**Who it is for**
- A robot integrator fits it to one customer's tracked carrier, for opening suspect packages and cutting their wiring from a distance.
- The operator works both hands through two arms and sees through the robot's own cameras.

**The product**
- A dual-arm teleoperated manipulation robot: a torso with a tilting stereo head and two seven-axis arms, each with a gripper. It has no drive base.
- 20 a year. A premium product: dexterity and mass come before cost.

**Work**
- Each arm carries 1.8 kg at full reach.
- Reach from shoulder centre to gripper tip: at least 375 mm.
- Shoulder centres at most 290 mm apart, so that both grippers work on one small object.
- Every arm joint turns at 60 deg/s or more.
- The gripper opens to 25 mm and cuts 24 AWG copper wire.
- The cameras tilt from 10 degrees above level to 150 degrees below it, to look back under the carrier's edge.

**Size and mass**
- Torso and head stay within 235 mm above the deck at every head angle.
- 7.3 kg at most, with the mounting foot.

**Carrier**
- Four M6 bolts, 118 mm apart across and 88 mm fore and aft; the front pair is 12 mm behind the deck's front edge. The space ahead of and below that edge is free.
- Supply 36 V DC, 60 W on average.
- The carrier's cables end in M12 plugs: T-coded for supply and two stop lines, X-coded for Ethernet.

**Safety and surroundings**
- Either stop line alone cuts all motors; the operator keeps the picture.
- When power goes, the arms stay where they are, loaded or not.
- Dry use indoors and outdoors, with dust; no rain or washing.

# The design

**What 1.8 kg does to the joints**

The load weighs 17.7 N. I take it 3 mm inside the gripper's tip, 418 mm from the shoulder centre, so it asks 7.4 N m there. The arm's own weight adds an estimated 1.4 N m at shoulder pitch, about 8.8 N m in all. With the elbow bent square, upper-arm roll sees 17.7 N x 244 mm = 4.3 N m. The elbow sees 17.7 x 220 mm = 3.9 N m, tube roll and wrist pitch 17.7 x 49 mm = 0.87 N m, and jaw yaw 17.7 x 36 mm = 0.64 N m. Every gram placed far out costs shoulder torque, and that settles where the motors go.

**Shoulders close together**

Pitch motors on the shoulder axis would be simplest. With its brake each is 59 mm long, so two need 118 mm where the torso's core is 45 mm wide. The shoulder centres would move from 258 to 331 mm apart, over the limit, and the motors would block the cables' way through the axles.

So both motors lie across the torso, 75 and 129 mm behind the shoulder axis, and drive the shoulders by 5GT belts. Pitch, swing and roll axes meet in one point.

**A head that rides round the shoulders**

A head on its own pivot must clear the 92 mm drum round the shoulder axis. Its half-diagonal is about 68 mm, so its top would sweep some 270 mm above the deck.

Instead a carriage runs on two ring rails round the drum. Its four-roller legs grip the rails' lips, and a pinion climbs the teeth of one rail. The inner rollers sit on eccentric studs that take up play. The highest sweep is 206 mm. Travel is from 13 degrees up to 167 down. At its end the head passes about 3 mm ahead of the foot and hangs some 20 mm below it, which needs the carrier's free front edge.

The tilt motor gives 0.22 x 112/24 x 0.96 = 0.99 N m. The head, an estimated 0.63 kg at 70 mm, asks 0.43.

**Shoulder and upper arm**

Shoulder pitch has a 4.3 N m gearmotor and a 44:20 belt: 4.3 x 2.2 x 0.96 = 9.1 N m against 8.8. Two 6804 bearings, 12 mm between centres, carry each shoulder. With the arm swung outward and the elbow bent to follow, the load alone puts 17.7 x 488/12 = 720 N on the outer one; arm weight brings this to roughly 1 kN, under half of its static rating of about 2.4 kN.

The swing motor rides in a pod on the upper arm and pulls itself round a pulley fixed to the shoulder yoke: 7.3 x 26/20 x 0.96 = 9.1 N m. Roll uses a 3GT belt: 2.2 x 40/16 x 0.96 = 5.3 N m. These six gearmotors have spring-applied brakes. At the joints they hold 11, 11.7 and 8.8 N m, against about 8.8, 8.8 and 4.3 asked.

**A forearm 40 mm thick**

The elbow's gearmotor is 62 mm long, so it can't stand across a 40 mm forearm. It lies along the inner side and turns a cross shaft through a 40:16 bevel pair; a 14-tooth pinion on that shaft drives a 76-tooth gear fixed to the fork. That gives 0.36 x 2.5 x 5.43 x 0.96² = 4.5 N m against 3.9. At 14,000 rpm into the 83:1 gearhead the joint turns at 75 deg/s. All four gears are case-hardened 16MnCr5.

**Wrist motors behind the elbow**

Four 16 mm gearmotors side by side need a circle of 39 mm, and the forearm tube is 22 mm. At 56 g each, moving them from behind the elbow to the wrist would also add about 0.4 N m at shoulder pitch, which has 0.3 to spare. So they sit in the forearm's tail, where they nearly balance it, and work tube, wrist and jaws by ropes.

Steel rope of 0.8 mm would want wheels of 12 mm or more; the capstans are 5 mm. I use 0.8 mm UHMWPE braid with a 750 N breaking load. The drive limit pulls 0.55 N m / 2.9 mm = 190 N, a factor of 3.9 before losses at splices. It also bends over rollers of 4.2 mm, so its life there must be tested.

With a quarter of the torque allowed for friction, the ropes give 0.98 N m at tube roll, 0.97 at wrist pitch and 0.65 at each jaw. The wrist's angles come from the motors; there are no sensors at its joints, so rope stretch goes unmeasured.

**Jaws**

Two equal jaws turn on one pin. Together they yaw; against each other they grip. At 45 degrees their 39 mm fingers open to 2 x 39 x sin 22.5° = 29.8 mm. A scissor edge lies 6 to 10 mm from the pin, where 0.65 N m gives 65 N or more. A 0.51 mm copper wire should shear at about 40 N. From 14 mm off the pin to the tip, each face is lined with 0.5 mm of nitrile rubber, bonded flush in a step.

**Making twenty a year**

Forty arms don't pay for moulds or dies. The torso frame, foot and yokes are milled or turned from 6061. Arm frames, fork, forearm chassis and tube are 7075. The two arms are one design turned over, so they share all metal parts. Covers are PA12, printed in nylon powder and painted, with walls of 1.5 to 2 mm and bosses that reach the frame, so screws stay short. Board trays are laser-cut sheet and carry heat to the frame. The pitch link is 42CrMo4 and the jaws hardened 420 stainless, since both are small and take rope loads. Motors, belts, bearings, cameras and computer modules are bought.

**Cables through turning joints**

Flat flex circuits carry power and data. One for each arm passes an axle's 12 mm bore, coils on edge in the yoke's cap, and runs along a blade to a joiner. The next length wraps the swing pivot and reaches the upper arm's board. Another goes through the hollow roll shaft and coils at the elbow in a 3.5 mm gap. The six wrist and jaw ropes pass through the tube between bronze fairleads and twist together as it rolls.

**Stopping**

The two stop lines each hold one of two switches in series. Either one opens the motor and brake supply, while a 12 V branch keeps host, video and cameras alive.

**Assembly and service**

The torso is built first, with carriage, rails, belts and boards, then the head. Each arm is finished on the bench, slides into its yoke from behind, and is held by two M6 screws under flush plugs. The connector box, torso covers and foot follow. To remove an arm, the plugs and screws come out and the joiner is unplugged. Belts are tightened by sliding their motors 0.8 mm either way; each rope loop is tightened at a split capstan or drum.

**Check against the brief**

Payload: met in part. Standing still, every joint bears 1.8 kg whose centre lies within 36 mm of the jaws' pin, tightest at the jaws (0.64 of 0.65 N m) and shoulder pitch (8.8 of 9.1), provided that rope friction and the arm's weight are as I estimate. The arm's own moment has to be measured: above 9.1 - 7.4 = 1.7 N m, shoulder pitch and swing need stronger gearmotors or a lighter forearm. In a full-load setting, which has still to be programmed, the controller must keep the load's acceleration to 0.7 m/s², which asks 7% more: 0.69 N m at the jaws, against 0.71 at the drive limit. A load lifted aslant to the wrist asks more of its pitch drive, since the jaws' ropes then pull with up to 128 N, 3.2 mm off that axis, or 0.41 N m: at worst √(0.87² + 0.41²) = 0.96 N m. With a rope radius of 7.2 mm the pitch sheave would give 0.93, so it has 7.5 mm: 0.5 x 7.5/2.9 x 0.75 = 0.97 N m, and 1.07 at the drive limit. That is barely enough, so a test under load must show that friction takes no more than the quarter allowed, here and at the jaws. An object whose centre lies further out overloads jaws or wrist. Weight across the jaws' faces leaves no torque for pinching, so it is held with the faces upright or hung on the jaws. Grip on a smooth 1.8 kg object at the tips: to be tested. The pinch there is 0.65/0.036 = 18 N, which between bare steel faces, at a friction of 0.3, would hold about 1.1 kg; hence the rubber lining. It needs a friction of at least 17.7/(2 x 18) = 0.49. Clean and dry I count on 0.8, or 2 x 18 x 0.8 = 29 N, but dust lowers that, and a pull test with dust on it must show the margin. Until then heavy things are taken deep in the jaws or by a handle.

Reach: met, 421 mm against 375. Shoulder spacing: met, 258 mm of 290 allowed. Speed: met, 75 deg/s at the slowest arm joint against 60. Opening: met, 29.8 mm against 25. Wire cutting: to be tested. Camera tilt: met, 13 degrees up and 167 down against 10 and 150, as long as the arms are out of the head's way. Height: met, 206 mm of 235 allowed.

Mass: missed. Torso and foot 2.40, head 0.63 and two arms of 2.59 kg make about 8.2 kg, 0.9 kg over, without the brakes asked for below. The foot plate ends 9 mm outside its bolts, since wings out to 101 mm would add 62 g and carry nothing. The foot's cradle, frames and yokes must be pocketed further; whether the carrier can bear what remains is a question to the buyer.

Carrier bolts: met, with 6.6 mm holes for M6 at 118 x 88 mm, the front pair 12 mm behind the foot's front edge. Plugs: met, M12 T-coded for supply and stop lines, X-coded for Ethernet. Average power: to be tested. At full current six released brakes would take 6 x 0.12 A x 36 V = 26 W, so the drives halve each one's current 0.2 s after it releases. That takes a quarter of the power, 6.5 W. Computers and cameras take 13 W, which leaves about 40 W for motion, losses and the brakes asked for below. At a guessed 2 W each, halved likewise, those ten would take 5 W of it. The test must also show that no brake drags at half current.

Stop lines: to be tested on the built robot. Holding without power: met at pitch, swing and roll; missed at elbow and wrist, where a held load sinks against the gearing. Brakes there add mass that I don't have, but a stop can catch an arm with a suspect package: all ten elbow and wrist gearmotors need spring-applied ones, whose size has to be worked out. The forearm's tail clears the fork by under 5 mm and shoulder pitch has 0.3 N m to spare, so the fork must grow and the tube shrink by more, out of the 421 - 375 = 46 mm of spare reach. Until then a load is set down before a planned stop.

Dust: to be tested; the covers meet in 0.3 mm seams and some bearings are shielded, but nothing is sealed. Heat outdoors: not shown; how warm the five motors in each closed forearm get at rated torque has to be worked out, for an air temperature that the buyer must name. Volume: met, 20 a year by processes without tooling. Cost: not costed.

The model that follows has neither the elbow and wrist brakes, with the fork and tube that make room for them, nor the further pockets. They and the buyer's answer on mass hold up its release.

design.py (build123d, millimetres) builds the pieces and their assembly, and ends with product, the parts list, where each made piece names the folder of its shop programs. Its other words: bodies: what moves as one, the first standing still; joins: how the copies of a body hold; joints: a tree, each at 0 in the pose drawn; couples: gears, screws, belts and cables; followers: pushed along until they touch; cables: drawn only; order: each copy with the way it comes from, and how far; show: about six seconds of the product at work; stands: false if it is held, hung or bolted down; mounted: what a wall, door or bench holds; yearly: how many are made in a year; spec: the ratings, loads, sizes and flows of such a product; drives: what moves each axis; tools: tool points with their payload. Part 1 of 5:

FILE: design.py
"""A teleoperated torso with a tilting stereo head and two seven-axis arms."""

import math
from functools import cache

from build123d import *


# ---------------------------------------------------------------- axes
# The two arms are one design, turned half a turn about the fore-and-aft axis.
# Torso frame: origin on the drum's axis. Arm frames: x along the link, z along its hinge.
MOUNT_HEIGHT, DRUM_HEIGHT = 11, 91  # the foot over the work surface, and the drum over the foot
SHOULDER_X = 129
BEND_X, BEND, FORK_LENGTH = 125, 18, 76
TUBE_Y, WRIST_X, YAW_X = 3, 171, 13.4

POSE = {
    "right": dict(pitch=-13.5, swing=71, roll=-7.5, elbow=81, tube=100, wrist=4.5, yaw=-9, grip=30),
    "left": dict(pitch=-11.5, swing=69, roll=37, elbow=89.5, tube=84, wrist=-9, yaw=2, grip=28),
}
RANGE = dict(pitch=(-120, 120), swing=(36, 126), roll=(-165, 165), elbow=(0, 150), tube=(-90, 270), wrist=(-90, 90), yaw=(-90, 90), grip=(0, 45))
# The controller also keeps each jaw within 95 degrees of the pitch link, and 80 with the wrist fully bent; each range stands alone here
TILT_RANGE = (-13, 167)  # at its end the head hangs under the drum, ahead of the foot

# ---------------------------------------------------------------- standard parts
PITCH = {1.6: 0.35, 2: 0.4, 2.5: 0.45, 3: 0.5, 4: 0.7, 5: 0.8, 6: 1.0, 17: 1.0, 20: 1.0}
CLEAR = {1.6: 1.8, 2: 2.4, 2.5: 2.9, 3: 3.4, 4: 4.5, 5: 5.5, 6: 6.6}
CAP_HEAD = {1.6: 3, 2: 3.8, 2.5: 4.5, 3: 5.5, 4: 7, 5: 8.5}
SOCKET = {1.6: 1.5, 2: 1.5, 2.5: 2, 3: 2.5, 4: 3, 5: 4, 6: 5}
SUNK_HEAD = 2.24  # ISO 10642: head over thread diameter
BEARINGS = {"6804": (20, 32, 7), "6803": (17, 26, 5), "6802": (15, 24, 5), "6801": (12, 21, 5), "6703": (17, 23, 4), "688": (8, 16, 4), "MR106": (6, 10, 3), "MR115": (5, 11, 4), "683": (3, 7, 3)}
LEAD_IN, TIGHT = 0.3, 0.02
NUT_T, NUT_BOSS = 4, 0.8
CLINCH = {2: 3.2, 2.5: 4.2}  # the hole for a self-clinching standoff
INSERT_M2 = (3, 4)  # heat-set: diameter and length
SEATS = {number: (outside - 0.015) / 2 for number, (_, outside, _) in BEARINGS.items()}  # N7
BONDED_SEATS = {number: (BEARINGS[number][1] + TIGHT) / 2 for number in ("6801", "6802", "MR106", "MR115")}  # H7, for the forearm tube's bearings and the miniature ones
BONDED_JOURNALS = {number: (BEARINGS[number][0] - TIGHT) / 2 for number in ("688", "MR106", "MR115")}  # f7, on the elbow's pinions

# GT belts: pitch, pitch line over the pulley's rim, back thickness, groove width and depth
GT_5M, GT_3M = (5, 0.57, 1.9, 3, 2), (3, 0.38, 1.3, 2, 1.2)
PITCH_TEETH, SWING_TEETH, PINION_TEETH = 44, 26, 20
ROLL_TEETH, ROLL_PINION_TEETH, ROLL_BELT_ANGLE = 40, 16, 16.5  # the belt climbs toward the swing belt's side
PITCH_BELTS, SWING_BELT, ROLL_BELT = {"left": 315, "right": 420}, 240, 171
TENSION, BUTTON_RECESS = 0.8, 8.1  # a motor slides so far each way to tighten its belt
# bought pinions: belt, teeth, start from the motor's face, width and set screw
PINIONS = {"Pitch": (GT_5M, PINION_TEETH, 8.7, 9.6, 4), "Swing": (GT_5M, PINION_TEETH, 6.8, 15.4, 4), "Roll": (GT_3M, ROLL_PINION_TEETH, 5.2, 15.4, 3)}

# gearmotors: diameter, length, diameter and length of a brake or of a slimmer rear, pilot diameter and height, shaft diameter, length and flat, screw size, circle and angles, wall under the screws
# A belt leaves toward 180 degrees, so that a key reaches all three screws past it.
PITCH_MOTOR = dict(d=46, length=45, brake=(32, 14), pilot=(26, 2), shaft=(12, 19, 5), screw=4, circle=39, angles=(60, 180, 300), seat=2)
SWING_MOTOR = dict(PITCH_MOTOR, d=52, length=46, shaft=(12, 22, 5), circle=44, seat=3)
ROLL_MOTOR = dict(PITCH_MOTOR, d=38, length=40, brake=(28, 12), pilot=(16, 2), shaft=(8, 21, 3), circle=29)
BELT_MOTORS = {"Pitch": PITCH_MOTOR, "Swing": SWING_MOTOR, "Roll": ROLL_MOTOR}
ELBOW_MOTOR = dict(d=16, length=62, pilot=(10, 0.8), shaft=(3, 8, 1), screw=1.6, circle=13.5, angles=(0, 60, 120))
WRIST_MOTOR = dict(d=16, length=60, rear=(13, 33), pilot=(7, 1.5), shaft=(3, 14, 1), screw=1.6, circle=12.5, angles=(0, 180))
HEAD_MOTOR = dict(d=13, length=45, pilot=(6.5, 1), shaft=(3, 10.5, 1), screw=1.6, circle=10, angles=(90, 270))

BIG_BOARD, BIG_HOLES = (42, 60, 1.6), (17, 26)
SERVO_BOARD, SERVO_HOLES = (44, 40, 1.6), (18, 16)
SMALL_BOARD, SMALL_HOLES = (48, 30, 1.2), (21, 12)
# sockets: x and y, and for one at an edge the way that its mouth faces
MODULE_SOCKETS = {"back": (0, 25), "front": (0, -25), "data": (10, 25), "power": (-8, 25)}
POWER_SOCKETS = {"supply": (1, 18.2), "stop": (-9.9, 23.6), "host": (16.5, 11), "right arm": (18, -6.5, 0), "left arm": (-18, 11, 180), "servo": (-18, -6.5, 180)}
SERVO_SOCKETS = {"bus in": (6.5, 17, 90), "bus out": (-8, 17, 90), "motor 1": (19, -2.5, 0), "motor 2": (-19, 2.5, 180)}
SMALL_SOCKETS = {"bus in": (-21, 0, 180), "bus out": (21, 0, 0), "motor 1": (-12, 12, 90), "motor 2": (0, 12, 90), "motor 3": (12, 12, 90)}
SUPPLY_PITCH, STOP_PITCH = 5, 2  # of an XT30 and a JST PH plug
# The flex circuits of the bus have two layers of 35 um copper: 36 V, 12 V and CAN over 0 V. Each is a narrow strip, which coils on edge, with a wider tab for the socket at each end.
ARM_FLEX, ELBOW_FLEX = (6, 9.5), (3, 6.5)  # strip and tab; 3 A and 2 A warm them by under 10 K
JOINER, JOINER_X = (14, 14, 2.6), 78  # for the two lengths of an arm's flex circuit

# ---------------------------------------------------------------- foot and torso
# The foot stands behind all that the head sweeps, and only the horns of its cheeks reach under the drum
FOOT_HALF, FOOT_Y, FOOT_T, FOOT_EDGE = 68, (52, 164), 6, 1.5
FOOT_POCKETS, FOOT_RIM, FOOT_SKIN = ((-31, 31),), 5, 2  # from side to side
CRADLE_X, CRADLE_Y, CRADLE_R, CRADLE_PLAY = (37, 49), (FOOT_Y[0] + FOOT_EDGE, 104), 6.2, 1.5
KEEL_Y, KEEL_HALF, SADDLE_T, SADDLE_END, CRADLE_WALL, HORN_TIP = (45, 85), 18, 12, 67, (90, 93, 30), 9  # the wall: its faces and its top
DRUM_R, CORE_R, FRAME_HALF = 46, 31, 22.5
BEAM_HALF, BEAM_END, KEEL, MOTOR_WALL = 27, 156, -36, 3
BAND_HALF, BAND_R = 13, 44
TRACK_X, DRUM_END, RING_MOUTH = 27, 38, 33.5  # half of the ring's opening for a pitch belt
LIP_X, LIP_R = 17.5, (40.5, 43.5)
RAIL_SPIGOT, RAIL_CIRCLE, AXLE_END, AXLE_BORE = 40, 51, 52.5, 12
TILT_MODULE, TILT_TEETH, TILT_PINION_TEETH, TILT_PINION_ANGLE = 0.8, 112, 24, 37
COVER_WALL, SEAM = 1.8, 0.15
WAIST_HALF, WAIST_Z = 42, 33
REAR_HALF, REAR_Y, REAR_Z, REAR_ROUND = 52, (76, 160), (-52, 48), 14
TRAY_Y, TRAY_SIZE, TRAY_T, BOARD_X, BOARD_LIFT = 119, (94, 62), 2.5, 25, 3.5
HEAT_PAD = (30, 24)
PORT_HALF, PORT_Y, PORT_TOP, PORT_LUG = 36, (150.3, 184), -27.2, (14, -17.5, 5)  # the connector box; its lug's half width, top and thickness
INLET_X, INLET_D = 13, 16  # M16 panel thread of an M12 connector

# ---------------------------------------------------------------- head
HEAD_HALF, HEAD_Y, HEAD_Z, HEAD_CHIN = 76.5, (-60, 57), (48, 102), 63
FACET = ((HEAD_HALF, -42), (65, HEAD_Y[0]))
LENS_X, LENS_Z = 28, 74.5
BEZEL, BEZEL_SEAT, BEZEL_Y, BEZEL_DOME = (120, 46), (116, 42), (-67, -52.5), 5.5
NECK_HALF, NECK_Y, NECK_Z = 31.5, (-46, 22), 30
LEG_X, BRIDGE_Z, LEG_R, LEG_ARCH = (13.5, 17.3), (47, 52), 33.6, (-14, 3)
OUTER_ANGLES, INNER_ANGLES, ROLLER_REACH = (73, 138), (75, 132), 3.52  # where the rollers stand on the lip
STUD_D, STUD_THROW, STUD_Z, STUD_SLOT = 4, 0.25, (4.3, 8), (1, 0.6)
CAMERA, CAMERA_Y = (40, 62), -42
CAMERA_PLATE_T, HEAD_BOARD_Y, HEAD_BOARD_LIFT = 2.5, 37, 1.5
MIC_Z, GRILLE_R, GRILLE_SLOT = 86, (2.6, 5, 7.4), 1.2
HEAD_SIDE_Y, LAP = (-30, 6, 42), 4  # a screw that joins two covers stands so far from their seam

# ---------------------------------------------------------------- shoulder and upper arm
HUB_X, HUB_R = (28, 47), 22
STOP_GROOVE, STOP_DEPTH = (4.4, 2.5), 7  # stops that spare the flex circuits and the covers
CAP_X, CAP_FACE_R, CAP_CIRCLE, CAP_POCKET = (38.5, 48, 57), 41, 54, 12
COIL_LID_R, COIL_LID_T, SPOOL_R, SPOOL_LENGTH, FLEX_SLOT = 32, 1.5, 15.3, ARM_FLEX[0] + 1, ARM_FLEX[1] + 1
BLADE_HALF, BLADE_Z, BLADE_ROOT_R, BLADE_NOSE = 20.5, 38, 4.2, (20, 42)  # the radius and angle of the crown at the tip
BLADE_FLARE = (62, 40, 26)  # where a blade widens into the cap: place, angle and radius
BLADE_GROOVE, GROOVE_X, GROOVE_R = (15, 3.3), (69, 111), 10  # for the flex circuit and its joiner: width and depth; the ends of its floor, and their run-out
KEYWAY, TENON, TENON_PLAY, PLUG_D, PLUG_SEAT, DOWEL = (12, 2), (12.5, 1.8), 0.06, 17, 44.2, 4  # width and depth; radius and height; play a side
CUP_R, CUP_Z, CUP_FLOOR, CUP_FLANGE, CUP_FLAT, SWING_TEETH_TOP = 17, 20, 27, (20, 24.5), 15, 34.7
SWING_STOP, OVERRUN = (16, 225, 8.7), 1.5  # the pin's radius, angle and depth, and how far a joint may pass its range
CORE_X, CORE_Y, CORE_Z, ROLL_WALL, CORE_RELIEF = (-20, 24), (-16, 16.7), (-19, 15.5), 20, 14
SWING_PLATE_T, SWING_PLATE_THICK, POD_ANGLE = 3.5, 6, 200  # over the frame, and beside it
BOX_X, BOX_Y, BOX_HALF, BOX_ROUND = (-36, 27), 67, 37, 24.5
POD_R, POD_TOP_R, POD_TOP = 30, 22, 49
ARM_WALL, FLANK_ALONG = 1.6, (12, 32)
SEAM_STEP, SEAM_Z = (24, 28), 12  # beside the neck, the covers' seam climbs to the roll motor's axis
BULGE = ((26.5, 2, 26, 39, 15.5), (43.5, 0, 22.6, 42, 11.4))  # a teardrop, at root and front: x; y and radius of the big end; reach along the belt and radius of the small end
SHELF_X, SHELF_Y, SHELF_Z, SHELF_LIFT, ARM_BOARD_AT = (-26, 25), (23, 64.5), (-25, -27.5), 1.5, (-4, 44)
ROLL_PULLEY_X, ROLL_SCREW_X = (25, 41), 34
ROLL_STOP_R, ROLL_STOP_PIN, ROLL_STOP_GROOVE = 15.2, 2.5, (2.8, 2.2)

# ---------------------------------------------------------------- elbow link
NECK_X, NECK_D, NECK_BORE, SPIGOT_BORE = (44, 108), 42, 36, 30
NECK_SCREW_X, SHAFT_END, SPIGOT_START = (64, 103), 70, 91
CHEEK_HALF, CHEEK_Z, CHEEK_EDGE, CROTCH, CROTCH_R, FLARE_END = 18.5, (21, 27.5), 3, 81, 5.2, 65
FORK_WELL = (-84.5, 12, 4, 16)  # at the root of each cheek: x and y from the elbow, diameter and floor
FORK_GROOVE, FORK_GROOVE_ENDS, FORK_WAY, GUARD_T = (ELBOW_FLEX[1] + 3.5, 1.8), (-4, -14.3), ELBOW_FLEX[1] + 1.5, 1  # for the flex circuit
ELBOW_CAP_D, ELBOW_CAP_T, ELBOW_PILOT, ELBOW_CIRCLE = 29, 2.5, 6, 11.5
ELBOW_MODULE, ELBOW_TEETH, ELBOW_PINION_TEETH, ELBOW_SHIFT, ELBOW_PINION_ANGLE = 0.7, 76, 14, 0.3, 47.5
BEVEL_MODULE, BEVEL_TEETH, BEVEL_PINION_TEETH, BEVEL_FACE, BEVEL_BACK = 0.5, 40, 16, 3.4, 11.2  # the pinion's shoulder stands so far from the apex
BEVEL_HUB, PINION_SHAFT = (6, 4.5, 3.4), dict(shaft=(6, 23, 2.6))  # the wheel's back from the apex, and the radius of its hub and foot
PIVOT_R, PIVOT_RELIEF, HUB_FLANGE = 13.3, (21, 1.3), (9.2, 0.5)  # the chassis's rings for the elbow bearings, and the recess under each; the radius and height of a hub's flange
ELBOW_GEAR_Z, GEAR_CUP_R, GEAR_ROOM = (15.7, 18.7), (PIVOT_R + 0.4, 15.7), 0.3
ELBOW_STOP = (19, -20, 6.1)  # the pin's radius, angle and depth

# ---------------------------------------------------------------- forearm and wrist
FOREARM_HALF, FOREARM_TAIL, FOREARM_Y, NOSE_X, COLLAR_R = 20, -76, (-31, 36), (82, 88), 13
FLANK = ((FOREARM_TAIL, -16.5), (3, FOREARM_Y[0]))
HATCH_END, HATCH_RIM, HATCH_LEDGE, HATCH_STEP, TAIL_POST, COIL_R = -40, 3, 1.4, 1, (-62, 23.2), 18
NOSE_WELL_R, NOSE_WELL_LIP = 2.3, 6  # a nose screw's well, and the height from which it is open to the cone
KEY_WAY, KEY_SLOT = 2.4, (16, 22)  # for the key of the capstans' clamps: its width, and the ends of the slot under the cheek
CHASSIS_X, CHASSIS_Y, TUNNEL_Z, TUNNEL_R = (-10.5, 68), (-15.5, 33), (-12.5, 9.2), 2.6
CHASSIS_Z = (ELBOW_FLEX[0] + 0.5 - CHEEK_Z[0], 14.8)  # the flex circuit coils between the lower deck and the cheek
BAY_X, BAY_R, WINDOW_HALF, RIB_TOP, NOSE_R, NOSE_WAY = (-6, 1.5), 3.7, 4.4, -4.8, 14.5, 18
WINDOW_END, WINDOW_CORNER = 5.5, (2.2, 0.7)  # a corner is drilled: diameter, and distance from both walls
SIDE_POST_Y, MIDDLE_POST, MOTOR_ROOM = 19, (0, 2.6), 0.2  # the posts under the motor plate: the edge of one, the y and radius of the other; the gap round a motor
MOTOR_PLATE_T, MOTOR_PLATE_HALF, MOTOR_SEAT, MOTORS_AT, MOTOR_GRID, ROW_SHIFT = 3, 15.2, 1.4, (1, -0.7), 8.1, 1.4
FOREARM_BOARD_AT, FOREARM_BOARD_LIFT, BOARD_SPACER, BOARD_THREAD = (18, -0.5), 1, 4, 4.2
ROPE, BARREL, BUSH_D, BUSH_PLAY, CAPSTAN_BUSH = 0.8, 5, 6, 0.08, 3
IDLER_X, IDLER_PIN, IDLER_SPACER = 1.1, 30, 3
ROPE_IDLER, IDLER_HUB = (6.6, 1.8, 7.8, 2.2), (4.8, 0.4)  # diameter and width of the groove, the wheel and its hub
WRIST_IDLER = (5.6, 2, 6.9, (0.35, 0.2))  # the track's diameter and the whole width; the flange's diameter, and its width at root and rim
# along a wrist motor's shaft, from its face
CLAMP_Z, CLAMP_D, CLAMP_SLIT, CLAMP_HINGE, CLAMP_OFFSET, CLAMP_SEAT = (3.2, 7, 10.7), 12, 0.5, 1.2, 3.9, 2.4
CLAMP_HUB_D, CLAMP_HUB_END, CLAMP_BORE, CLAMP_KNOT = 5, 6.3, 3.1, (2.2, 2.6)
CAPSTAN_Z, ANCHOR_Z = (10.8, 17.9), 14.5
COUPLING_Z, COUPLING_D, SPINDLE_Z, SPINDLE_KNOTS = (8.7, 19.7), 6.4, (14.2, 55.1), (47, 53.2)
TUBE_START, REAR_BEARING_X, RIB_X, RIB_END = 29.4, 44, (23.9, 28.9), 12.5
ROLL_DRUM_D, DRUM_RIDGE_D, DRUM_RIDGE_X, DRUM_KNOT = 14.4, 17, (39.6, 43.6), (2.2, 1)  # the front half; the knot's chamber and throat
TUBE_STOP_X, STOP_RING, STOP_SWING = 54.5, (15.4, 20.9, 7), 24  # the ring's bore, outside and width, and how far it swings each way
STOP_PIN, TUBE_PIN, RING_PIN, STOP_SLOT = 2.5, (3.4, 4), (6.2, 6), (3, 4.5)  # each pin's inner radius and length; the slot's width and its centres
FAIRLEAD = (5.5, 10, 4)  # bore, seat and length
TUBE_D, TUBE_NECK, CLEVIS_BALL, SLOT_HALF, SLOT_DEPTH, SLOT_R = 22, 17.5, -3, 6.15, 9.5, 2  # the tube ends in a ball, whose centre lies so far from the pitch axis
TUBE_BORE, TUBE_BORE_END, TUBE_WAY, MOUTH_D, MOUTH_DEPTH = 9.5, 92, 7, 12.2, 20  # for the ropes
SENSOR, SENSOR_X, SENSOR_FLAT = (8, 3.2, 1.2), 77, 7.3  # the accelerometer
PIN, PIN_SEAT, RUNNING, WRIST_PIN, JAW_PIN = 3, 3 - TIGHT, 3.05, 20, 12
LINK_R, LINK_WEB, LINK_HALF, LINK_HEEL, LINK_POCKET, LUG_NOSE, LUG_FACES = 7.7, 2.1, 5.2, 3.9, 7.9, 5.8, (-4.07, 4.6)
SHEAVE_T, LINK_SLIT, SHEAVE_PIN = 1.7, (1.8, 8.2), (2, 4)  # the slit's width and end; it runs out into the jaws' pocket
GUIDE_X, GUIDE_PIN, GUIDE_ROLLER = 5.8, (2, 12), (4.2, 3.9)  # diameters and lengths
JAW_LENGTH, JAW_HUB_R, JAW_FLANGE, JAW_T = 39, LINK_HALF, 2.1, 3.75
JAW_BACK, JAW_TAPER, JAW_TIP = (4.9, 4, 1.9), (14, 20), 1  # the finger's depth at root, belly and tip; where its sides and its back turn; half of its width at the tip
JAW_PLAY, JAW_SHIM_D, JAW_SHIM, JAW_LINING = 0.015, 10, 0.3, 0.5
WAVE_WASHER = (3.2, 8, 0.25, 0.8)  # bore, outside, thickness and free height
CUTTER_X, CUTTER_WIDTH, CUTTER_ANGLE = (6.2, 10, 12.6), 1.2, 60  # the edge's ends, and the end of its mate's recess
TRACK_DEPTH = 0.6  # of a rope's track under its flanges
SHEAVE_R, JAW_TRACK_R = LINK_R - TRACK_DEPTH, JAW_HUB_R - TRACK_DEPTH
SHEAVE_POST, JAW_POST, EYE_ROOM, EYE_CORNER = (-5, SHEAVE_PIN[0]), (-3.8, 1.4), 1.05, 0.8  # the place and diameter of a post for the ropes' eyes
JAW_POST_SPAN = 1  # the jaw's post is oblong along the ropes' pull: between the centres of its round ends


def pulley_rim(belt, teeth):
    return teeth * belt[0] / (2 * math.pi) - belt[1]


def centre_distance(belt, length, teeth, pinion):
    """Between two pulleys on a stock belt."""
    free, step = length - (teeth + pinion) * belt[0] / 2, (teeth - pinion) * belt[0] / math.pi
    return round((free + math.sqrt(free**2 - 2 * step**2)) / 4, 1)


def polar(radius, angle, centre=(0, 0)):
    return centre[0] + radius * math.cos(math.radians(angle)), centre[1] + radius * math.sin(math.radians(angle))


PITCH_MOTOR_Y = {side: centre_distance(GT_5M, length, PITCH_TEETH, PINION_TEETH) for side, length in PITCH_BELTS.items()}
POD_DISTANCE = centre_distance(GT_5M, SWING_BELT, SWING_TEETH, PINION_TEETH)
POD = polar(POD_DISTANCE, POD_ANGLE)
ROLL_DISTANCE = centre_distance(GT_3M, ROLL_BELT, ROLL_TEETH, ROLL_PINION_TEETH)
ROLL_AXIS = polar(ROLL_DISTANCE, ROLL_BELT_ANGLE)
ELBOW_PINION_AT = polar(ELBOW_MODULE * (ELBOW_TEETH + ELBOW_PINION_TEETH) / 2, ELBOW_PINION_ANGLE)
ELBOW_MOTOR_AT = (ELBOW_PINION_AT[1], MOTORS_AT[1])
ELBOW_WALL = (ELBOW_PINION_AT[0] - BEVEL_BACK - BEARINGS["MR106"][2] - 1, ELBOW_PINION_AT[0] - BEVEL_BACK)
PINION_FOOT, PINION_FLAT_END = TUNNEL_Z[0] - BEARINGS["MR115"][2], MOTORS_AT[1] - 3
HUB_HEIGHT = BEARINGS["6703"][2] + HUB_FLANGE[1]
PIVOT_SEATS = {1: CHASSIS_Z[1], -1: HUB_HEIGHT - CHEEK_Z[0]}
TILT_MOTOR_AT = polar(TILT_MODULE * (TILT_TEETH + TILT_PINION_TEETH) / 2, 90 + TILT_PINION_ANGLE)
OUTER_ROLLERS = [polar(LIP_R[1] + ROLLER_REACH, angle) for angle in OUTER_ANGLES]
INNER_ROLLERS = [polar(LIP_R[0] - ROLLER_REACH, angle) for angle in INNER_ANGLES]
ELBOW = Pos(BEND_X, 0, 0) * Rot(0, 0, BEND) * Pos(FORK_LENGTH, 0, 0)
SIDE = {"left": 1, "right": -1}
QUARTERS = ((1, 1), (-1, 1), (-1, -1), (1, -1))


# ---------------------------------------------------------------- sketches and features
CUT, KEEP = Mode.SUBTRACT, Mode.INTERSECT
X, Y, Z = Vector(1, 0, 0), Vector(0, 1, 0), Vector(0, 0, 1)


def at(point, out=Z, across=None):
    """A place on a face: its z points out of the metal."""
    return Location(Plane(Vector(point), x_dir=across, z_dir=out))


def across(axis, offset):
    """The sketch plane square to an axis: (y, z) for X, (x, z) for Y, (x, y) for Z."""
    return {"X": Plane.YZ.offset(offset), "Y": Plane.XZ.offset(-offset), "Z": Plane.XY.offset(offset)}[axis]


def outline(*corners, inset=0):
    """A polygon of corners (u, v) or (u, v, radius), drawn anticlockwise; inset moves every side inward."""
    points, edges, ends = [Vector(*c[:2]) for c in corners], [], []
    for k, corner in enumerate(corners):
        before, after = (points[k] - points[k - 1]).normalized(), (points[(k + 1) % len(points)] - points[k]).normalized()
        turn = math.atan2(before.cross(after).Z, before.dot(after))
        inward = Z.cross(before + after).normalized()
        point = points[k] + inward * (inset / math.cos(turn / 2))
        radius = max(corner[2] - math.copysign(inset, turn), 0) if len(corner) > 2 else 0
        reach = radius * abs(math.tan(turn / 2))
        ends.append((point - before * reach, point + inward * math.copysign(radius / math.cos(turn / 2) - radius, turn), point + after * reach, radius))
    for k, (start, middle, end, radius) in enumerate(ends):
        if (start - ends[k - 1][2]).length > 1e-6:
            edges.append(Edge.make_line(ends[k - 1][2], start))
        if radius:
            edges.append(Edge.make_three_point_arc(start, middle, end))
    return Face(Wire(edges))


def oblong(u0, u1, v0, v1, radius=0, inset=0):
    (u0, u1), (v0, v1) = sorted((u0, u1)), sorted((v0, v1))
    return outline((u0, v0, radius), (u1, v0, radius), (u1, v1, radius), (u0, v1, radius), inset=inset)


def disc(radius, centre=(0, 0)):
    return Face(Wire(Edge.make_circle(radius, Plane(Vector(*centre)))))


def pear(first, first_r, second, second_r):
    """Two circles and their tangents."""
    span = Vector(*second) - Vector(*first)
    way, spread = math.degrees(math.atan2(span.Y, span.X)), math.degrees(math.acos((first_r - second_r) / span.length))
    rear = [polar(first_r, way + a, first) for a in (spread, 180, -spread)]
    front = [polar(second_r, way + a, second) for a in (-spread, 0, spread)]
    return Face(Wire([Edge.make_three_point_arc(*rear), Edge.make_line(rear[2], front[0]), Edge.make_three_point_arc(*front), Edge.make_line(front[2], rear[0])]))


def arc_slot(radius, width, start, end):
    """A slot with round ends along a circle, between two angles."""
    r, angles = width / 2, (start, (start + end) / 2, end)
    arcs = ([polar(radius + r, a) for a in angles], [polar(r, end + a, polar(radius, end)) for a in (0, 90, 180)],
            [polar(radius - r, a) for a in angles[::-1]], [polar(r, start + a, polar(radius, start)) for a in (180, 270, 360)])
    return Face(Wire([Edge.make_three_point_arc(*arc) for arc in arcs]))


def hexagon(flats, turn=0):
    return outline(*[polar(flats / math.sqrt(3), turn + 60 * k) for k in range(6)])


def gear(module, teeth, shift=0, backlash=0.05):
    """Involute teeth of 20 degrees, one of them on +u."""
    pitch, pressure = module * teeth / 2, math.radians(20)
    base, root, tip = pitch * math.cos(pressure), pitch + module * (shift - 1.25), pitch + module * (shift + 1)
    involute = lambda angle: math.tan(angle) - angle
    thick = module * (math.pi / 2 + 2 * shift * math.tan(pressure)) - backlash
    half = lambda r: math.degrees(thick / (2 * pitch) + involute(pressure) - involute(math.acos(min(base / r, 1))))
    radii, step, edges = (root, (max(root, base) + tip) / 2, tip), 360 / teeth, []
    for k in range(teeth):
        rise, fall = [polar(r, k * step - half(r)) for r in radii], [polar(r, k * step + half(r)) for r in radii[::-1]]
        edges += [Edge.make_three_point_arc(*rise), Edge.make_three_point_arc(rise[2], polar(tip, k * step), fall[0]), Edge.make_three_point_arc(*fall),
                  Edge.make_line(fall[2], polar(root, (k + 1) * step - half(root)))]
    return Face(Wire(edges))


def tooth_gap(module, teeth, shift, backlash=0.04):
    """Between two involute teeth of 20 degrees; u rises from the pitch line."""
    pitch, pressure = module * teeth / 2, math.radians(20)
    base, root, tip = pitch * math.cos(pressure), pitch + module * (shift - 1.25), pitch + module * (shift + 1.1)
    involute = lambda angle: math.tan(angle) - angle
    width = module * (math.pi / 2 - 2 * shift * math.tan(pressure)) + backlash
    half = lambda r: math.degrees(width / (2 * pitch) - involute(pressure) + involute(math.acos(min(base / r, 1))))
    rise, fall = ([polar(r, way * half(r), (-pitch, 0)) for r in (root, (max(root, base) + tip) / 2, tip)[::-way]] for way in (-1, 1))
    mouth = [rise[2], (2 * module, 0), fall[0]]
    return Wire([Edge.make_three_point_arc(*rise), *map(Edge.make_line, mouth, mouth[1:]), Edge.make_three_point_arc(*fall), Edge.make_line(fall[2], rise[0])])


def belt_grooves(belt, teeth):
    rim, width, depth = pulley_rim(belt, teeth), *belt[3:]
    return [pear(polar(rim - depth + width / 2, k * 360 / teeth), width / 2, polar(rim + 0.5, k * 360 / teeth), width / 2) for k in range(teeth)]


def slab(axis, faces, start, end, mode=Mode.ADD):
    """Extrudes sketches from start to end along an axis."""
    faces = faces if isinstance(faces, list) else [faces]
    return extrude([across(axis, min(start, end)) * face for face in faces], abs(end - start), dir={"X": X, "Y": Y, "Z": Z}[axis], mode=mode)


def turned(axis, *profile, centre=(0, 0, 0), mode=Mode.ADD):
    """Revolves corners (radius, along) or (radius, along, fillet) about an axis."""
    line = Axis(centre, {"X": X, "Z": Z}[axis])
    plane = Plane(Vector(centre), x_dir=Y, z_dir=-Z) if axis == "X" else Plane(Vector(centre), x_dir=X, z_dir=-Y)
    return revolve(plane * outline(*profile), line, mode=mode)


def drilled(places, *profile):
    """Cuts a hole of corners (radius, depth) at each place."""
    section = outline((0, -profile[0][1]), *[(r, -depth) for r, depth in profile], *([(0, -profile[-1][1])] if profile[-1][0] else []))
    tool = Solid.revolve(Plane.XZ * section, 360, Axis.Z)
    add([place * tool for place in places], mode=CUT)


def plain(places, diameter, depth, above=0):
    drilled(places, (diameter / 2, -above), (diameter / 2, depth))


def tapped(places, size, depth):
    """A blind thread, with the tap drill's run-out under it."""
    core, floor = (size - PITCH[size]) / 2, depth + 2 * PITCH[size]
    drilled(places, (size / 2, -1), (size / 2, depth), (core, depth), (core, floor), (0, floor + core * math.tan(math.radians(20))))


def reamed(places, diameter, depth):
    """A blind seat for a pin, with the drill's run-out under it."""
    pilot = round(diameter - 0.2, 1) / 2
    drilled(places, (diameter / 2, 0), (diameter / 2, depth), (pilot, depth), (pilot, depth + 0.6), (0, depth + 0.6 + pilot * math.tan(math.radians(20))))


def countersunk(places, size, depth, above=0):
    head, hole = SUNK_HEAD * size / 2, CLEAR[size] / 2
    drilled(places, (head + above, -above), (hole, head - hole), (hole, depth))


def counterbored(places, size, depth, recess, play=0.5):
    """The places are where the heads bear; the recess rises from there."""
    head = (CAP_HEAD[size] + play) / 2
    drilled(places, (head, -recess), (head, 0), (CLEAR[size] / 2, 0), (CLEAR[size] / 2, depth))


def slotted(places, width, depth):
    """Slots along each place's x."""
    tool = Solid.extrude(pear((-TENSION, 0), width / 2, (TENSION, 0), width / 2), -Z * depth)
    add([place * tool for place in places], mode=CUT)


def lowered(places, depth):
    return [place * Pos(0, 0, -depth) for place in places]


def flipped(places):
    return [place * Rot(180, 0, 0) for place in places]


def motor_screws(motor, place, wall=0):
    return [place * Pos(*polar(motor["circle"] / 2, angle), wall) for angle in motor["angles"]]


def shaft_section(motor, play=0):
    diameter, _, flat = motor["shaft"]
    return (disc(diameter / 2 + play) - oblong(flat + play, diameter, -diameter, diameter)).faces()[0]


def motor_pilot(motor, place, wall):
    plain([place * Pos(0, 0, wall)], motor["pilot"][0] + 0.05, wall)


def motor_slots(motor, place, wall):
    """The seat of a motor that is slid along its belt, and clamped by button head screws."""
    slotted([place * Pos(0, 0, wall)], motor["pilot"][0] + 0.05, wall)
    slotted(motor_screws(motor, place, wall), CLEAR[motor["screw"]], wall)
    slotted(motor_screws(motor, place, wall), BUTTON_RECESS, wall - motor["seat"])


def stop_arc(radius, width, limits, start, way=1):
    """The groove in which a stop pin runs; it stands at start when its joint is at 0."""
    low, high = sorted(start + way * (limit + over) for limit, over in zip(limits, (-OVERRUN, OVERRUN)))
    return arc_slot(radius, width, low, high)


def lap_tabs(places, wall):
    """Tabs that reach across the seam behind the other cover, each with a hole for an insert. A place's x points at the seam."""
    (hole, length), root = INSERT_M2, LAP + SEAM
    side = outline((-3, -wall - SEAM - length), (root + 5, -wall - SEAM - length), (root + 9, 0.5 - wall), (root, 0.5 - wall), (root, -wall - SEAM), (-3, -wall - SEAM))
    add([place * Solid.extrude(across("Y", -3) * side, Y * 6) for place in places])
    plain(lowered(places, wall + SEAM), hole, length)


# ---------------------------------------------------------------- where motors and screws sit
PITCH_MOTORS = {side: at((way * (FRAME_HALF - MOTOR_WALL), PITCH_MOTOR_Y[side], 0), X * way, Y) for side, way in SIDE.items()}
RIB_Y = sum(PITCH_MOTOR_Y.values()) / 2
RAIL_SCREWS = [at((TRACK_X, *polar(RAIL_CIRCLE / 2, 45 + 90 * k)), X) for k in range(4)]
RING_SCREWS = [at((TRACK_X + 3, *polar(41.5, angle)), X) for angle in (75, 180, 285)]
PITCH_STOP = at((TRACK_X, RAIL_CIRCLE / 2, 0), X)
CORE_HOLES = [at((FRAME_HALF, *polar(RAIL_CIRCLE / 2, 22.5 + 45 * k)), X) for k in range(8)]
STUD_ACCESS = [at((TRACK_X, 0, way * (LIP_R[0] - ROLLER_REACH)), X) for way in (1, -1)]
FLEX_HOLES = [(at((0, -CORE_R, 0), -Y), 10, CORE_R + 36), (at((0, 39.5, BEAM_HALF)), 10, 13)]
BAND_SCREWS = [at((0, 0, way * (CORE_R + 4)), Z * way) for way in (1, -1)]
FOOT_SCREWS = [at((u * sum(CRADLE_X) / 2, sum(CRADLE_Y) / 2 + v * 19, 0), -Z) for u, v in QUARTERS]
CARRIER_HOLES = [at((u * 59, sum(FOOT_Y) / 2 + v * 44, 0), -Z) for u, v in QUARTERS]
KEEL_SCREWS = [at((u * 11, 66 + v * 13, DRUM_HEIGHT + KEEL - SADDLE_T), -Z) for u, v in QUARTERS]
COVER_SCREWS = {way: [at((way * (FRAME_HALF + 4), y, z), X * way) for y, z in ((RIB_Y, 12), (BEAM_END - 5, 21.5), (BEAM_END - 5, -21.5))] for way in (1, -1)}
PORT_SCREWS = [at((way * 8, BEAM_END + PORT_LUG[2], -22.5), Y) for way in (1, -1)]
INLETS = {name: at((way * INLET_X, PORT_Y[1], (REAR_Z[0] + PORT_TOP) / 2), Y, X) for name, way in (("Power inlet", 1), ("Data socket", -1))}
TRAYS = [Pos(0, TRAY_Y, way * BEAM_HALF) * Rot(0, 90 - 90 * way, 0) for way in (1, -1)]
TRAY_SEATS = [Pos(way * BOARD_X, 0, TRAY_T + BOARD_LIFT) for way in (1, -1)]
SERVO_SEAT = TRAY_SEATS[1] * Rot(0, 0, -90)
TRAY_BOARDS = [[TRAYS[0] * seat for seat in TRAY_SEATS], [TRAYS[1] * TRAY_SEATS[0], TRAYS[1] * SERVO_SEAT]]
TRAY_SCREWS = [at((u * 16, 2 + v * 16, TRAY_T)) for u, v in QUARTERS]
BIG_SCREWS = [at((u * BIG_HOLES[0], v * BIG_HOLES[1], 0)) for u, v in QUARTERS]
SERVO_SCREWS = [at((u * SERVO_HOLES[0], v * SERVO_HOLES[1], 0)) for u, v in QUARTERS]
SMALL_SCREWS = [at((u * SMALL_HOLES[0], v * SMALL_HOLES[1], 0)) for u, v in QUARTERS]
TRAY_STANDOFFS = lowered([seat * s for seat in TRAY_SEATS for s in BIG_SCREWS] + [SERVO_SEAT * s for s in SERVO_SCREWS], BOARD_LIFT)

TILT_MOTOR = at((LEG_X[1] - MOTOR_SEAT, *TILT_MOTOR_AT), X, Vector(0, *TILT_MOTOR_AT))
TILT_PINION_SCREW = at((4.5, 0, 5.1), X)
ROLLER_PINS = {way: [at((way * LEG_X[0], *roller), X * way) for roller in OUTER_ROLLERS] for way in (1, -1)}
ROLLER_STUDS = {way: [at((way * LEG_X[0], *polar(STUD_THROW, angle + 90, roller)), X * way, Vector(0, *polar(1, angle - 90))) for angle, roller in zip(INNER_ANGLES, INNER_ROLLERS)] for way in (1, -1)}
PLATE_TOP = BRIDGE_Z[1] + CAMERA_PLATE_T
BRIDGE_SCREWS = [at((0, y, PLATE_TOP)) for y in (-16, 11)]
CAMERA_SCREWS = [at((u * 13, CAMERA_Y + y, 0), -Z) for u, y in ((1, 26), (-1, 26), (0, 54))]
HEAD_SCREWS = [at((u * 54, 3 + v * 35, HEAD_Z[0]), -Z) for u, v in QUARTERS]
HEAD_SIDE_SCREWS = [at((way * HEAD_HALF, y, LENS_Z + LAP), X * way, -Z) for way in (1, -1) for y in HEAD_SIDE_Y]
HEAD_BOARD = Pos(0, HEAD_BOARD_Y, PLATE_TOP + HEAD_BOARD_LIFT)
FACET_OUT = Vector(FACET[0][1] - FACET[1][1], FACET[1][0] - FACET[0][0], 0).normalized()
MIC = at((-(FACET[0][0] + FACET[1][0]) / 2, (FACET[0][1] + FACET[1][1]) / 2, MIC_Z), Vector(-FACET_OUT.X, FACET_OUT.Y, 0), Z)  # in the right facet; the left one is plain

CAP_SCREWS = [at((CAP_X[0] + 7, *polar(CAP_CIRCLE / 2, 45 + 90 * k)), X) for k in range(4)]
COIL_LID_SCREWS = [at((CAP_X[2], way * (COIL_LID_R - 4), 0), X) for way in (1, -1)]
CUP_SCREW, JOINER_AT = at((SHOULDER_X, 0, PLUG_SEAT)), at((JOINER_X, 0, -BLADE_Z - BLADE_GROOVE[1]))
OVER = Rot(180, 0, 0)
SWING_PLATE_TOP = CORE_Z[1] + SWING_PLATE_T

SWING_MOTOR_AT = Pos(*POD, SWING_PLATE_TOP - SWING_PLATE_THICK) * Rot(0, 0, POD_ANGLE)
ROLL_MOTOR_AT = at((ROLL_WALL, *ROLL_AXIS), X, Vector(0, *ROLL_AXIS))
SWING_PLATE_SCREWS = [at((x, v * 12.5, SWING_PLATE_TOP)) for x in (9, -16) for v in (1, -1)]
SWING_STOP_PIN = at((*polar(*SWING_STOP[:2]), CORE_Z[0]), -Z)
ARM_BOARD = at((*ARM_BOARD_AT, SHELF_Z[1] - SHELF_LIFT), -Z, X)
WALL_TOP, WALL_CREST, WALL_END, WALL_MIDDLE = 28, 33, 63, (ROLL_WALL + CORE_X[1]) / 2
SHELF_SCREWS = [at((WALL_MIDDLE, y, SHELF_Z[1]), -Z) for y in (28, 58)]
LID_SCREWS = {way: at((WALL_MIDDLE, y, seat + way * 3), Z * way) for way, y, seat in ((1, 59, WALL_TOP), (-1, 36, SHELF_Z[1]))}
POD_SCREW = at((*polar(29, POD_ANGLE), SWING_PLATE_TOP + 5))
SIDE_SCREW = at((11.5, BOX_Y, SEAM_Z - LAP), Y, Z)
WALL_THREADS = [at((s.position.X, s.position.Y, SHELF_Z[0]), -Z) for s in (*SHELF_SCREWS, LID_SCREWS[-1])] + lowered([LID_SCREWS[1]], 3)
BOX_HUB = (BOX_X[1] - BOX_ROUND, 0)
FLANK_ANGLE = math.degrees(math.atan2(POD[1], POD[0] - BOX_HUB[0]) + math.acos((BOX_ROUND - POD_R) / math.dist(POD, BOX_HUB)))
ARM_FLANK_SCREWS = [at((*polar(along, FLANK_ANGLE - 90, polar(BOX_ROUND, FLANK_ANGLE, BOX_HUB)), LAP), Vector(*polar(1, FLANK_ANGLE)), -Z) for along in FLANK_ALONG]
ROLL_PULLEY_SCREWS = [at((ROLL_SCREW_X, *polar(12.5, 120 * k)), -X) for k in range(3)]
ROLL_STOP = at((CORE_X[1], 0, -ROLL_STOP_R), X)
NECK_SCREWS = [[Rot(first + 90 * k, 0, 0) * at((x, NECK_D / 2 - 0.3, 0), Y) for k in range(4)] for x, first in zip(NECK_SCREW_X, (45, 0))]
ELBOW_SCREWS = [at((*polar(ELBOW_CIRCLE / 2, 120 * k), CHEEK_Z[1] + ELBOW_CAP_T)) for k in range(3)]
ELBOW_DOWEL = at((*polar(6.25, 60), CHEEK_Z[0]))
FORK_WELLS = {way: [ELBOW * at((FORK_WELL[0], v * FORK_WELL[1], way * CHEEK_Z[1]), Z * way) for v in (1, -1)] for way in (1, -1)}

FORK_FLEX_HOLE = at((NECK_X[1] + 1, (ELBOW * Pos(-CROTCH - FORK_GROOVE[1], 0, 0)).position.Y, -9), -X)
GEAR_HOLES = [at((*polar(20.3, 140 + 26 * k), ELBOW_GEAR_Z[1])) for k in range(7)]
ELBOW_STOP_PIN = at((*polar(*ELBOW_STOP[:2]), CHASSIS_Z[1]))
COUPLING_SCREWS = [at((COUPLING_D / 2, 0, z), X) for z in (COUPLING_Z[0] + 2.5, COUPLING_Z[1] - 2.5)]
SPINDLE_ANCHORS = [at((0, BARREL / 2, z), Y) for z in SPINDLE_KNOTS]
DRUM_SPLIT, DRUM_SCREW_X = (TUBE_START + REAR_BEARING_X) / 2, sum(DRUM_RIDGE_X) / 2
REAR_DRUM = Pos(2 * DRUM_SPLIT, 0, 0) * Rot(0, 0, 180)
DRUM_SCREWS = [Rot(angle, 0, 0) * at((DRUM_SCREW_X, 0, DRUM_RIDGE_D / 2)) for angle in (0, 90, -90)]
DRUM_CHAMBER, DRUM_THROAT = at((DRUM_SCREW_X, 0, -DRUM_RIDGE_D / 2), -Z), at((DRUM_RIDGE_X[1], 0, -ROLL_DRUM_D / 2 - 0.35), X)
DRUM_SEAT = at((2 * DRUM_SPLIT - DRUM_SCREW_X, 0, BEARINGS["6801"][0] / 2))
TUBE_PIN_HOLE, RING_PIN_HOLE = at((TUBE_STOP_X, 0, BEARINGS["6801"][0] / 2)), at((TUBE_STOP_X, STOP_RING[1] / 2, 0), Y)
ELBOW_MOTOR_PLACE = at((ELBOW_WALL[0], *ELBOW_MOTOR_AT), X, Y)
ELBOW_MOTOR_SCREWS = motor_screws(ELBOW_MOTOR, ELBOW_MOTOR_PLACE, ELBOW_WALL[1] - ELBOW_WALL[0])
PIVOTS = {way: at((0, 0, z), Z * way, X) for way, z in PIVOT_SEATS.items()}
MOTOR_FACE = CHASSIS_X[0] - MOTOR_PLATE_T
MOTOR_QUARTERS = dict(zip(("yaw", "wrist", "tube", "grip"), QUARTERS))
MOTOR_AXES = {name: (MOTORS_AT[0] + u * MOTOR_GRID - ROW_SHIFT * (v < 0), MOTORS_AT[1] + v * MOTOR_GRID) for name, (u, v) in MOTOR_QUARTERS.items()}
WRIST_MOTORS = {name: at((MOTOR_FACE, *MOTOR_AXES[name]), X, Vector(0, *quarter)) for name, quarter in MOTOR_QUARTERS.items()}
CAPSTAN_SEATS = [at((BAY_X[1], *axis), -X) for name, axis in MOTOR_AXES.items() if name != "tube"]
BUSH_SEAT = at((RIB_X[0], *MOTOR_AXES["tube"]), -X)
# each strand's idler: the y of its flat face and the way of its hub
IDLER_WIDTH, WRIST_LANE, JAW_LANE = ROPE_IDLER[3] + IDLER_HUB[1], MOTOR_AXES["wrist"][0], MOTOR_AXES["yaw"][0] - (ROW_SHIFT + IDLER_HUB[1]) / 2
IDLERS = {**{("wrist", way): (WRIST_LANE + way * (IDLER_SPACER / 2 + TIGHT), way) for way in (1, -1)},
          **{(axis, way): (JAW_LANE + (way + row) * (IDLER_WIDTH + TIGHT), -1) for row, axis in enumerate(("grip", "yaw")) for way in (1, -1)}}
WINDOWS = [(WRIST_LANE, IDLER_SPACER / 2 + IDLER_WIDTH + 0.25), (JAW_LANE, 2 * IDLER_WIDTH + 0.2)]
WINDOW_CORNERS = [at((BAY_X[0], lane + u * (half - WINDOW_CORNER[1]), MOTORS_AT[1] + v * (WINDOW_HALF - WINDOW_CORNER[1])), -X) for lane, half in WINDOWS for u, v in QUARTERS]
IDLER_PIN_HOLE = at((IDLER_X, CHASSIS_Y[0], MOTORS_AT[1]), -Y)
PLATE_DOWELS = [at((MOTOR_FACE, 29, MOTORS_AT[1] + way * 11), X) for way in (1, -1)]
DECK_SCREWS = {way: [at((x, y, z), Z * way) for x, y in ((0, 30.6), (DRUM_SCREW_X, TUBE_Y))] for way, z in zip((-1, 1), CHASSIS_Z)}
MOTOR_PLATE_SCREWS = [at((MOTOR_FACE, y, MOTORS_AT[1] + way * 12.2), -X) for y, way in ((22.5, 1), (22.5, -1), (MIDDLE_POST[0], 0))]
SHELL_SCREWS = {way: [at((s.position.X, s.position.Y, way * FOREARM_HALF), Z * way) for s in screws] for way, screws in DECK_SCREWS.items()}
NOSE_SCREWS = [(76.5, TUBE_Y + way * 13) for way in (1, -1)]
TAIL_SCREW = at((*TAIL_POST, FOREARM_HALF))
HATCH_SCREWS = [at((*spot, -FOREARM_HALF), -Z) for spot in (TAIL_POST, (HATCH_END - 4.5, MOTORS_AT[0] - ROW_SHIFT))]
TAIL_INSERTS = lowered(HATCH_SCREWS, COVER_WALL) + lowered([TAIL_SCREW], COVER_WALL + SEAM)
FLANK_WAY = (Vector(*FLANK[1]) - Vector(*FLANK[0])).normalized()
FLANK_SCREW = at(Vector(*FLANK[0], LAP) + FLANK_WAY * 32, FLANK_WAY.cross(Z), -Z)
FOREARM_BOARDS = [at((FOREARM_BOARD_AT[0], CHASSIS_Y[0] - FOREARM_BOARD_LIFT - k * (SMALL_BOARD[2] + BOARD_SPACER), FOREARM_BOARD_AT[1]), -Y, -X) for k in (0, 1)]
STACK_SCREWS = [SMALL_SCREWS[0], *SMALL_SCREWS[2:]]  # the roll ropes lie behind the fourth corner
FOREARM_BOARD_SCREWS = [FOREARM_BOARDS[0] * s for s in STACK_SCREWS]
CLAMP_SCREW = at((CLAMP_OFFSET, CLAMP_SEAT, sum(CLAMP_Z[:2]) / 2), Y)
CLAMP_ANCHOR, CAPSTAN_ANCHOR = at((*polar(4.2, 125), CLAMP_Z[0]), -Z), at((-BARREL / 2, 0, ANCHOR_Z), -X)
IDLER_ROWS = [LINK_WEB + TIGHT / 2 + k * (WRIST_IDLER[1] + TIGHT / 2) for k in (0, 1)]
WRIST_PIN_HOLE, JAW_PIN_HOLE = at((WRIST_X, 0, TUBE_D / 2)), at((YAW_X, LINK_R, 0), Y)
GUIDE_PIN_HOLE, SHEAVE_POST_HOLE = at((GUIDE_X, 0, LINK_WEB)), at((SHEAVE_POST[0], 0, LINK_WEB))
SENSOR_AT, FAIRLEAD_X = at((SENSOR_X, SENSOR_FLAT, 0), Y, X), WRIST_X - MOUTH_DEPTH - FAIRLEAD[2]


# ---------------------------------------------------------------- foot
def foot_pockets():
    (front, back), middle = FOOT_Y, sum(FOOT_Y) / 2
    return [oblong(*sides, *ends, 6.5) for sides in FOOT_POCKETS for ends in ((front + FOOT_RIM, middle - 2), (middle + 2, back - FOOT_RIM))]


def make_foot_plate():
    with BuildPart() as plate:
        slab("Z", oblong(-FOOT_HALF, FOOT_HALF, *FOOT_Y, 3), 0, FOOT_T)
        chamfer(plate.faces().sort_by(Axis.Z)[-1].edges(), FOOT_EDGE)
        slab("Z", foot_pockets(), 0, FOOT_T - FOOT_SKIN, CUT)
        countersunk(FOOT_SCREWS, 4, FOOT_T)
        plain(CARRIER_HOLES, CLEAR[6], FOOT_T)  # for the carrier's bolts
    return plate.part


def over_the_head(y):
    """The height that just clears the head's underside at the end of its tilt."""
    tilt = math.radians(180 - TILT_RANGE[1])
    return DRUM_HEIGHT - (HEAD_Z[0] - CRADLE_PLAY + y * math.sin(tilt)) / math.cos(tilt)


def cradle_cheek():
    """Hollowed for the drum ahead and for the rear torso behind."""
    (front, back), top = CRADLE_Y, DRUM_HEIGHT + KEEL
    waist, belly = REAR_Y[0] - CRADLE_PLAY, DRUM_HEIGHT + REAR_Z[0] - CRADLE_PLAY
    cheek = outline((front, FOOT_T), (back, FOOT_T), (back, belly, 12), (waist, belly, REAR_ROUND + CRADLE_PLAY), (waist, top), (HORN_TIP, top),
                    (HORN_TIP, over_the_head(HORN_TIP)), (front, over_the_head(front), 4.2))
    return (cheek - disc(DRUM_R + CRADLE_PLAY, (0, DRUM_HEIGHT))).faces()


def cradle_gaps():
    """Between the cheeks: ahead of the saddle, behind it round its tongue, under it, and behind the wall."""
    half, r, (front, back, _), end = CRADLE_X[0], CRADLE_R, CRADLE_WALL, CRADLE_Y[1] + 10
    side = [(KEEL_HALF, KEEL_Y[1], 4), (KEEL_HALF, SADDLE_END, r), (half, SADDLE_END, r), (half, end, 0)]
    behind = outline(*side, *[(-x, y, radius) for x, y, radius in side[::-1]])
    return oblong(-half, half, -10, KEEL_Y[0], r), behind, oblong(-half, half, -10, front, r), oblong(-half, half, back, end + 10, r)


def make_foot_cradle():
    """Two cheeks, a saddle between them on which the torso's keel is screwed, and a wall that closes the recess."""
    top, (ahead, behind, under, rear) = DRUM_HEIGHT + KEEL, cradle_gaps()
    with BuildPart() as cradle:
        slab("X", cradle_cheek(), -CRADLE_X[1], CRADLE_X[1])
        slab("Z", oblong(-CRADLE_X[0], CRADLE_X[0], SADDLE_END - 1, KEEL_Y[1]), top - SADDLE_T, top)
        slab("Z", [ahead, rear], 0, top, CUT)
        slab("Z", behind, CRADLE_WALL[2], top, CUT)
        slab("Z", under, 0, top - SADDLE_T, CUT)
        tapped(lowered(FOOT_SCREWS, FOOT_T), 4, 9)
        plain(KEEL_SCREWS, CLEAR[5], SADDLE_T)
    return cradle.part
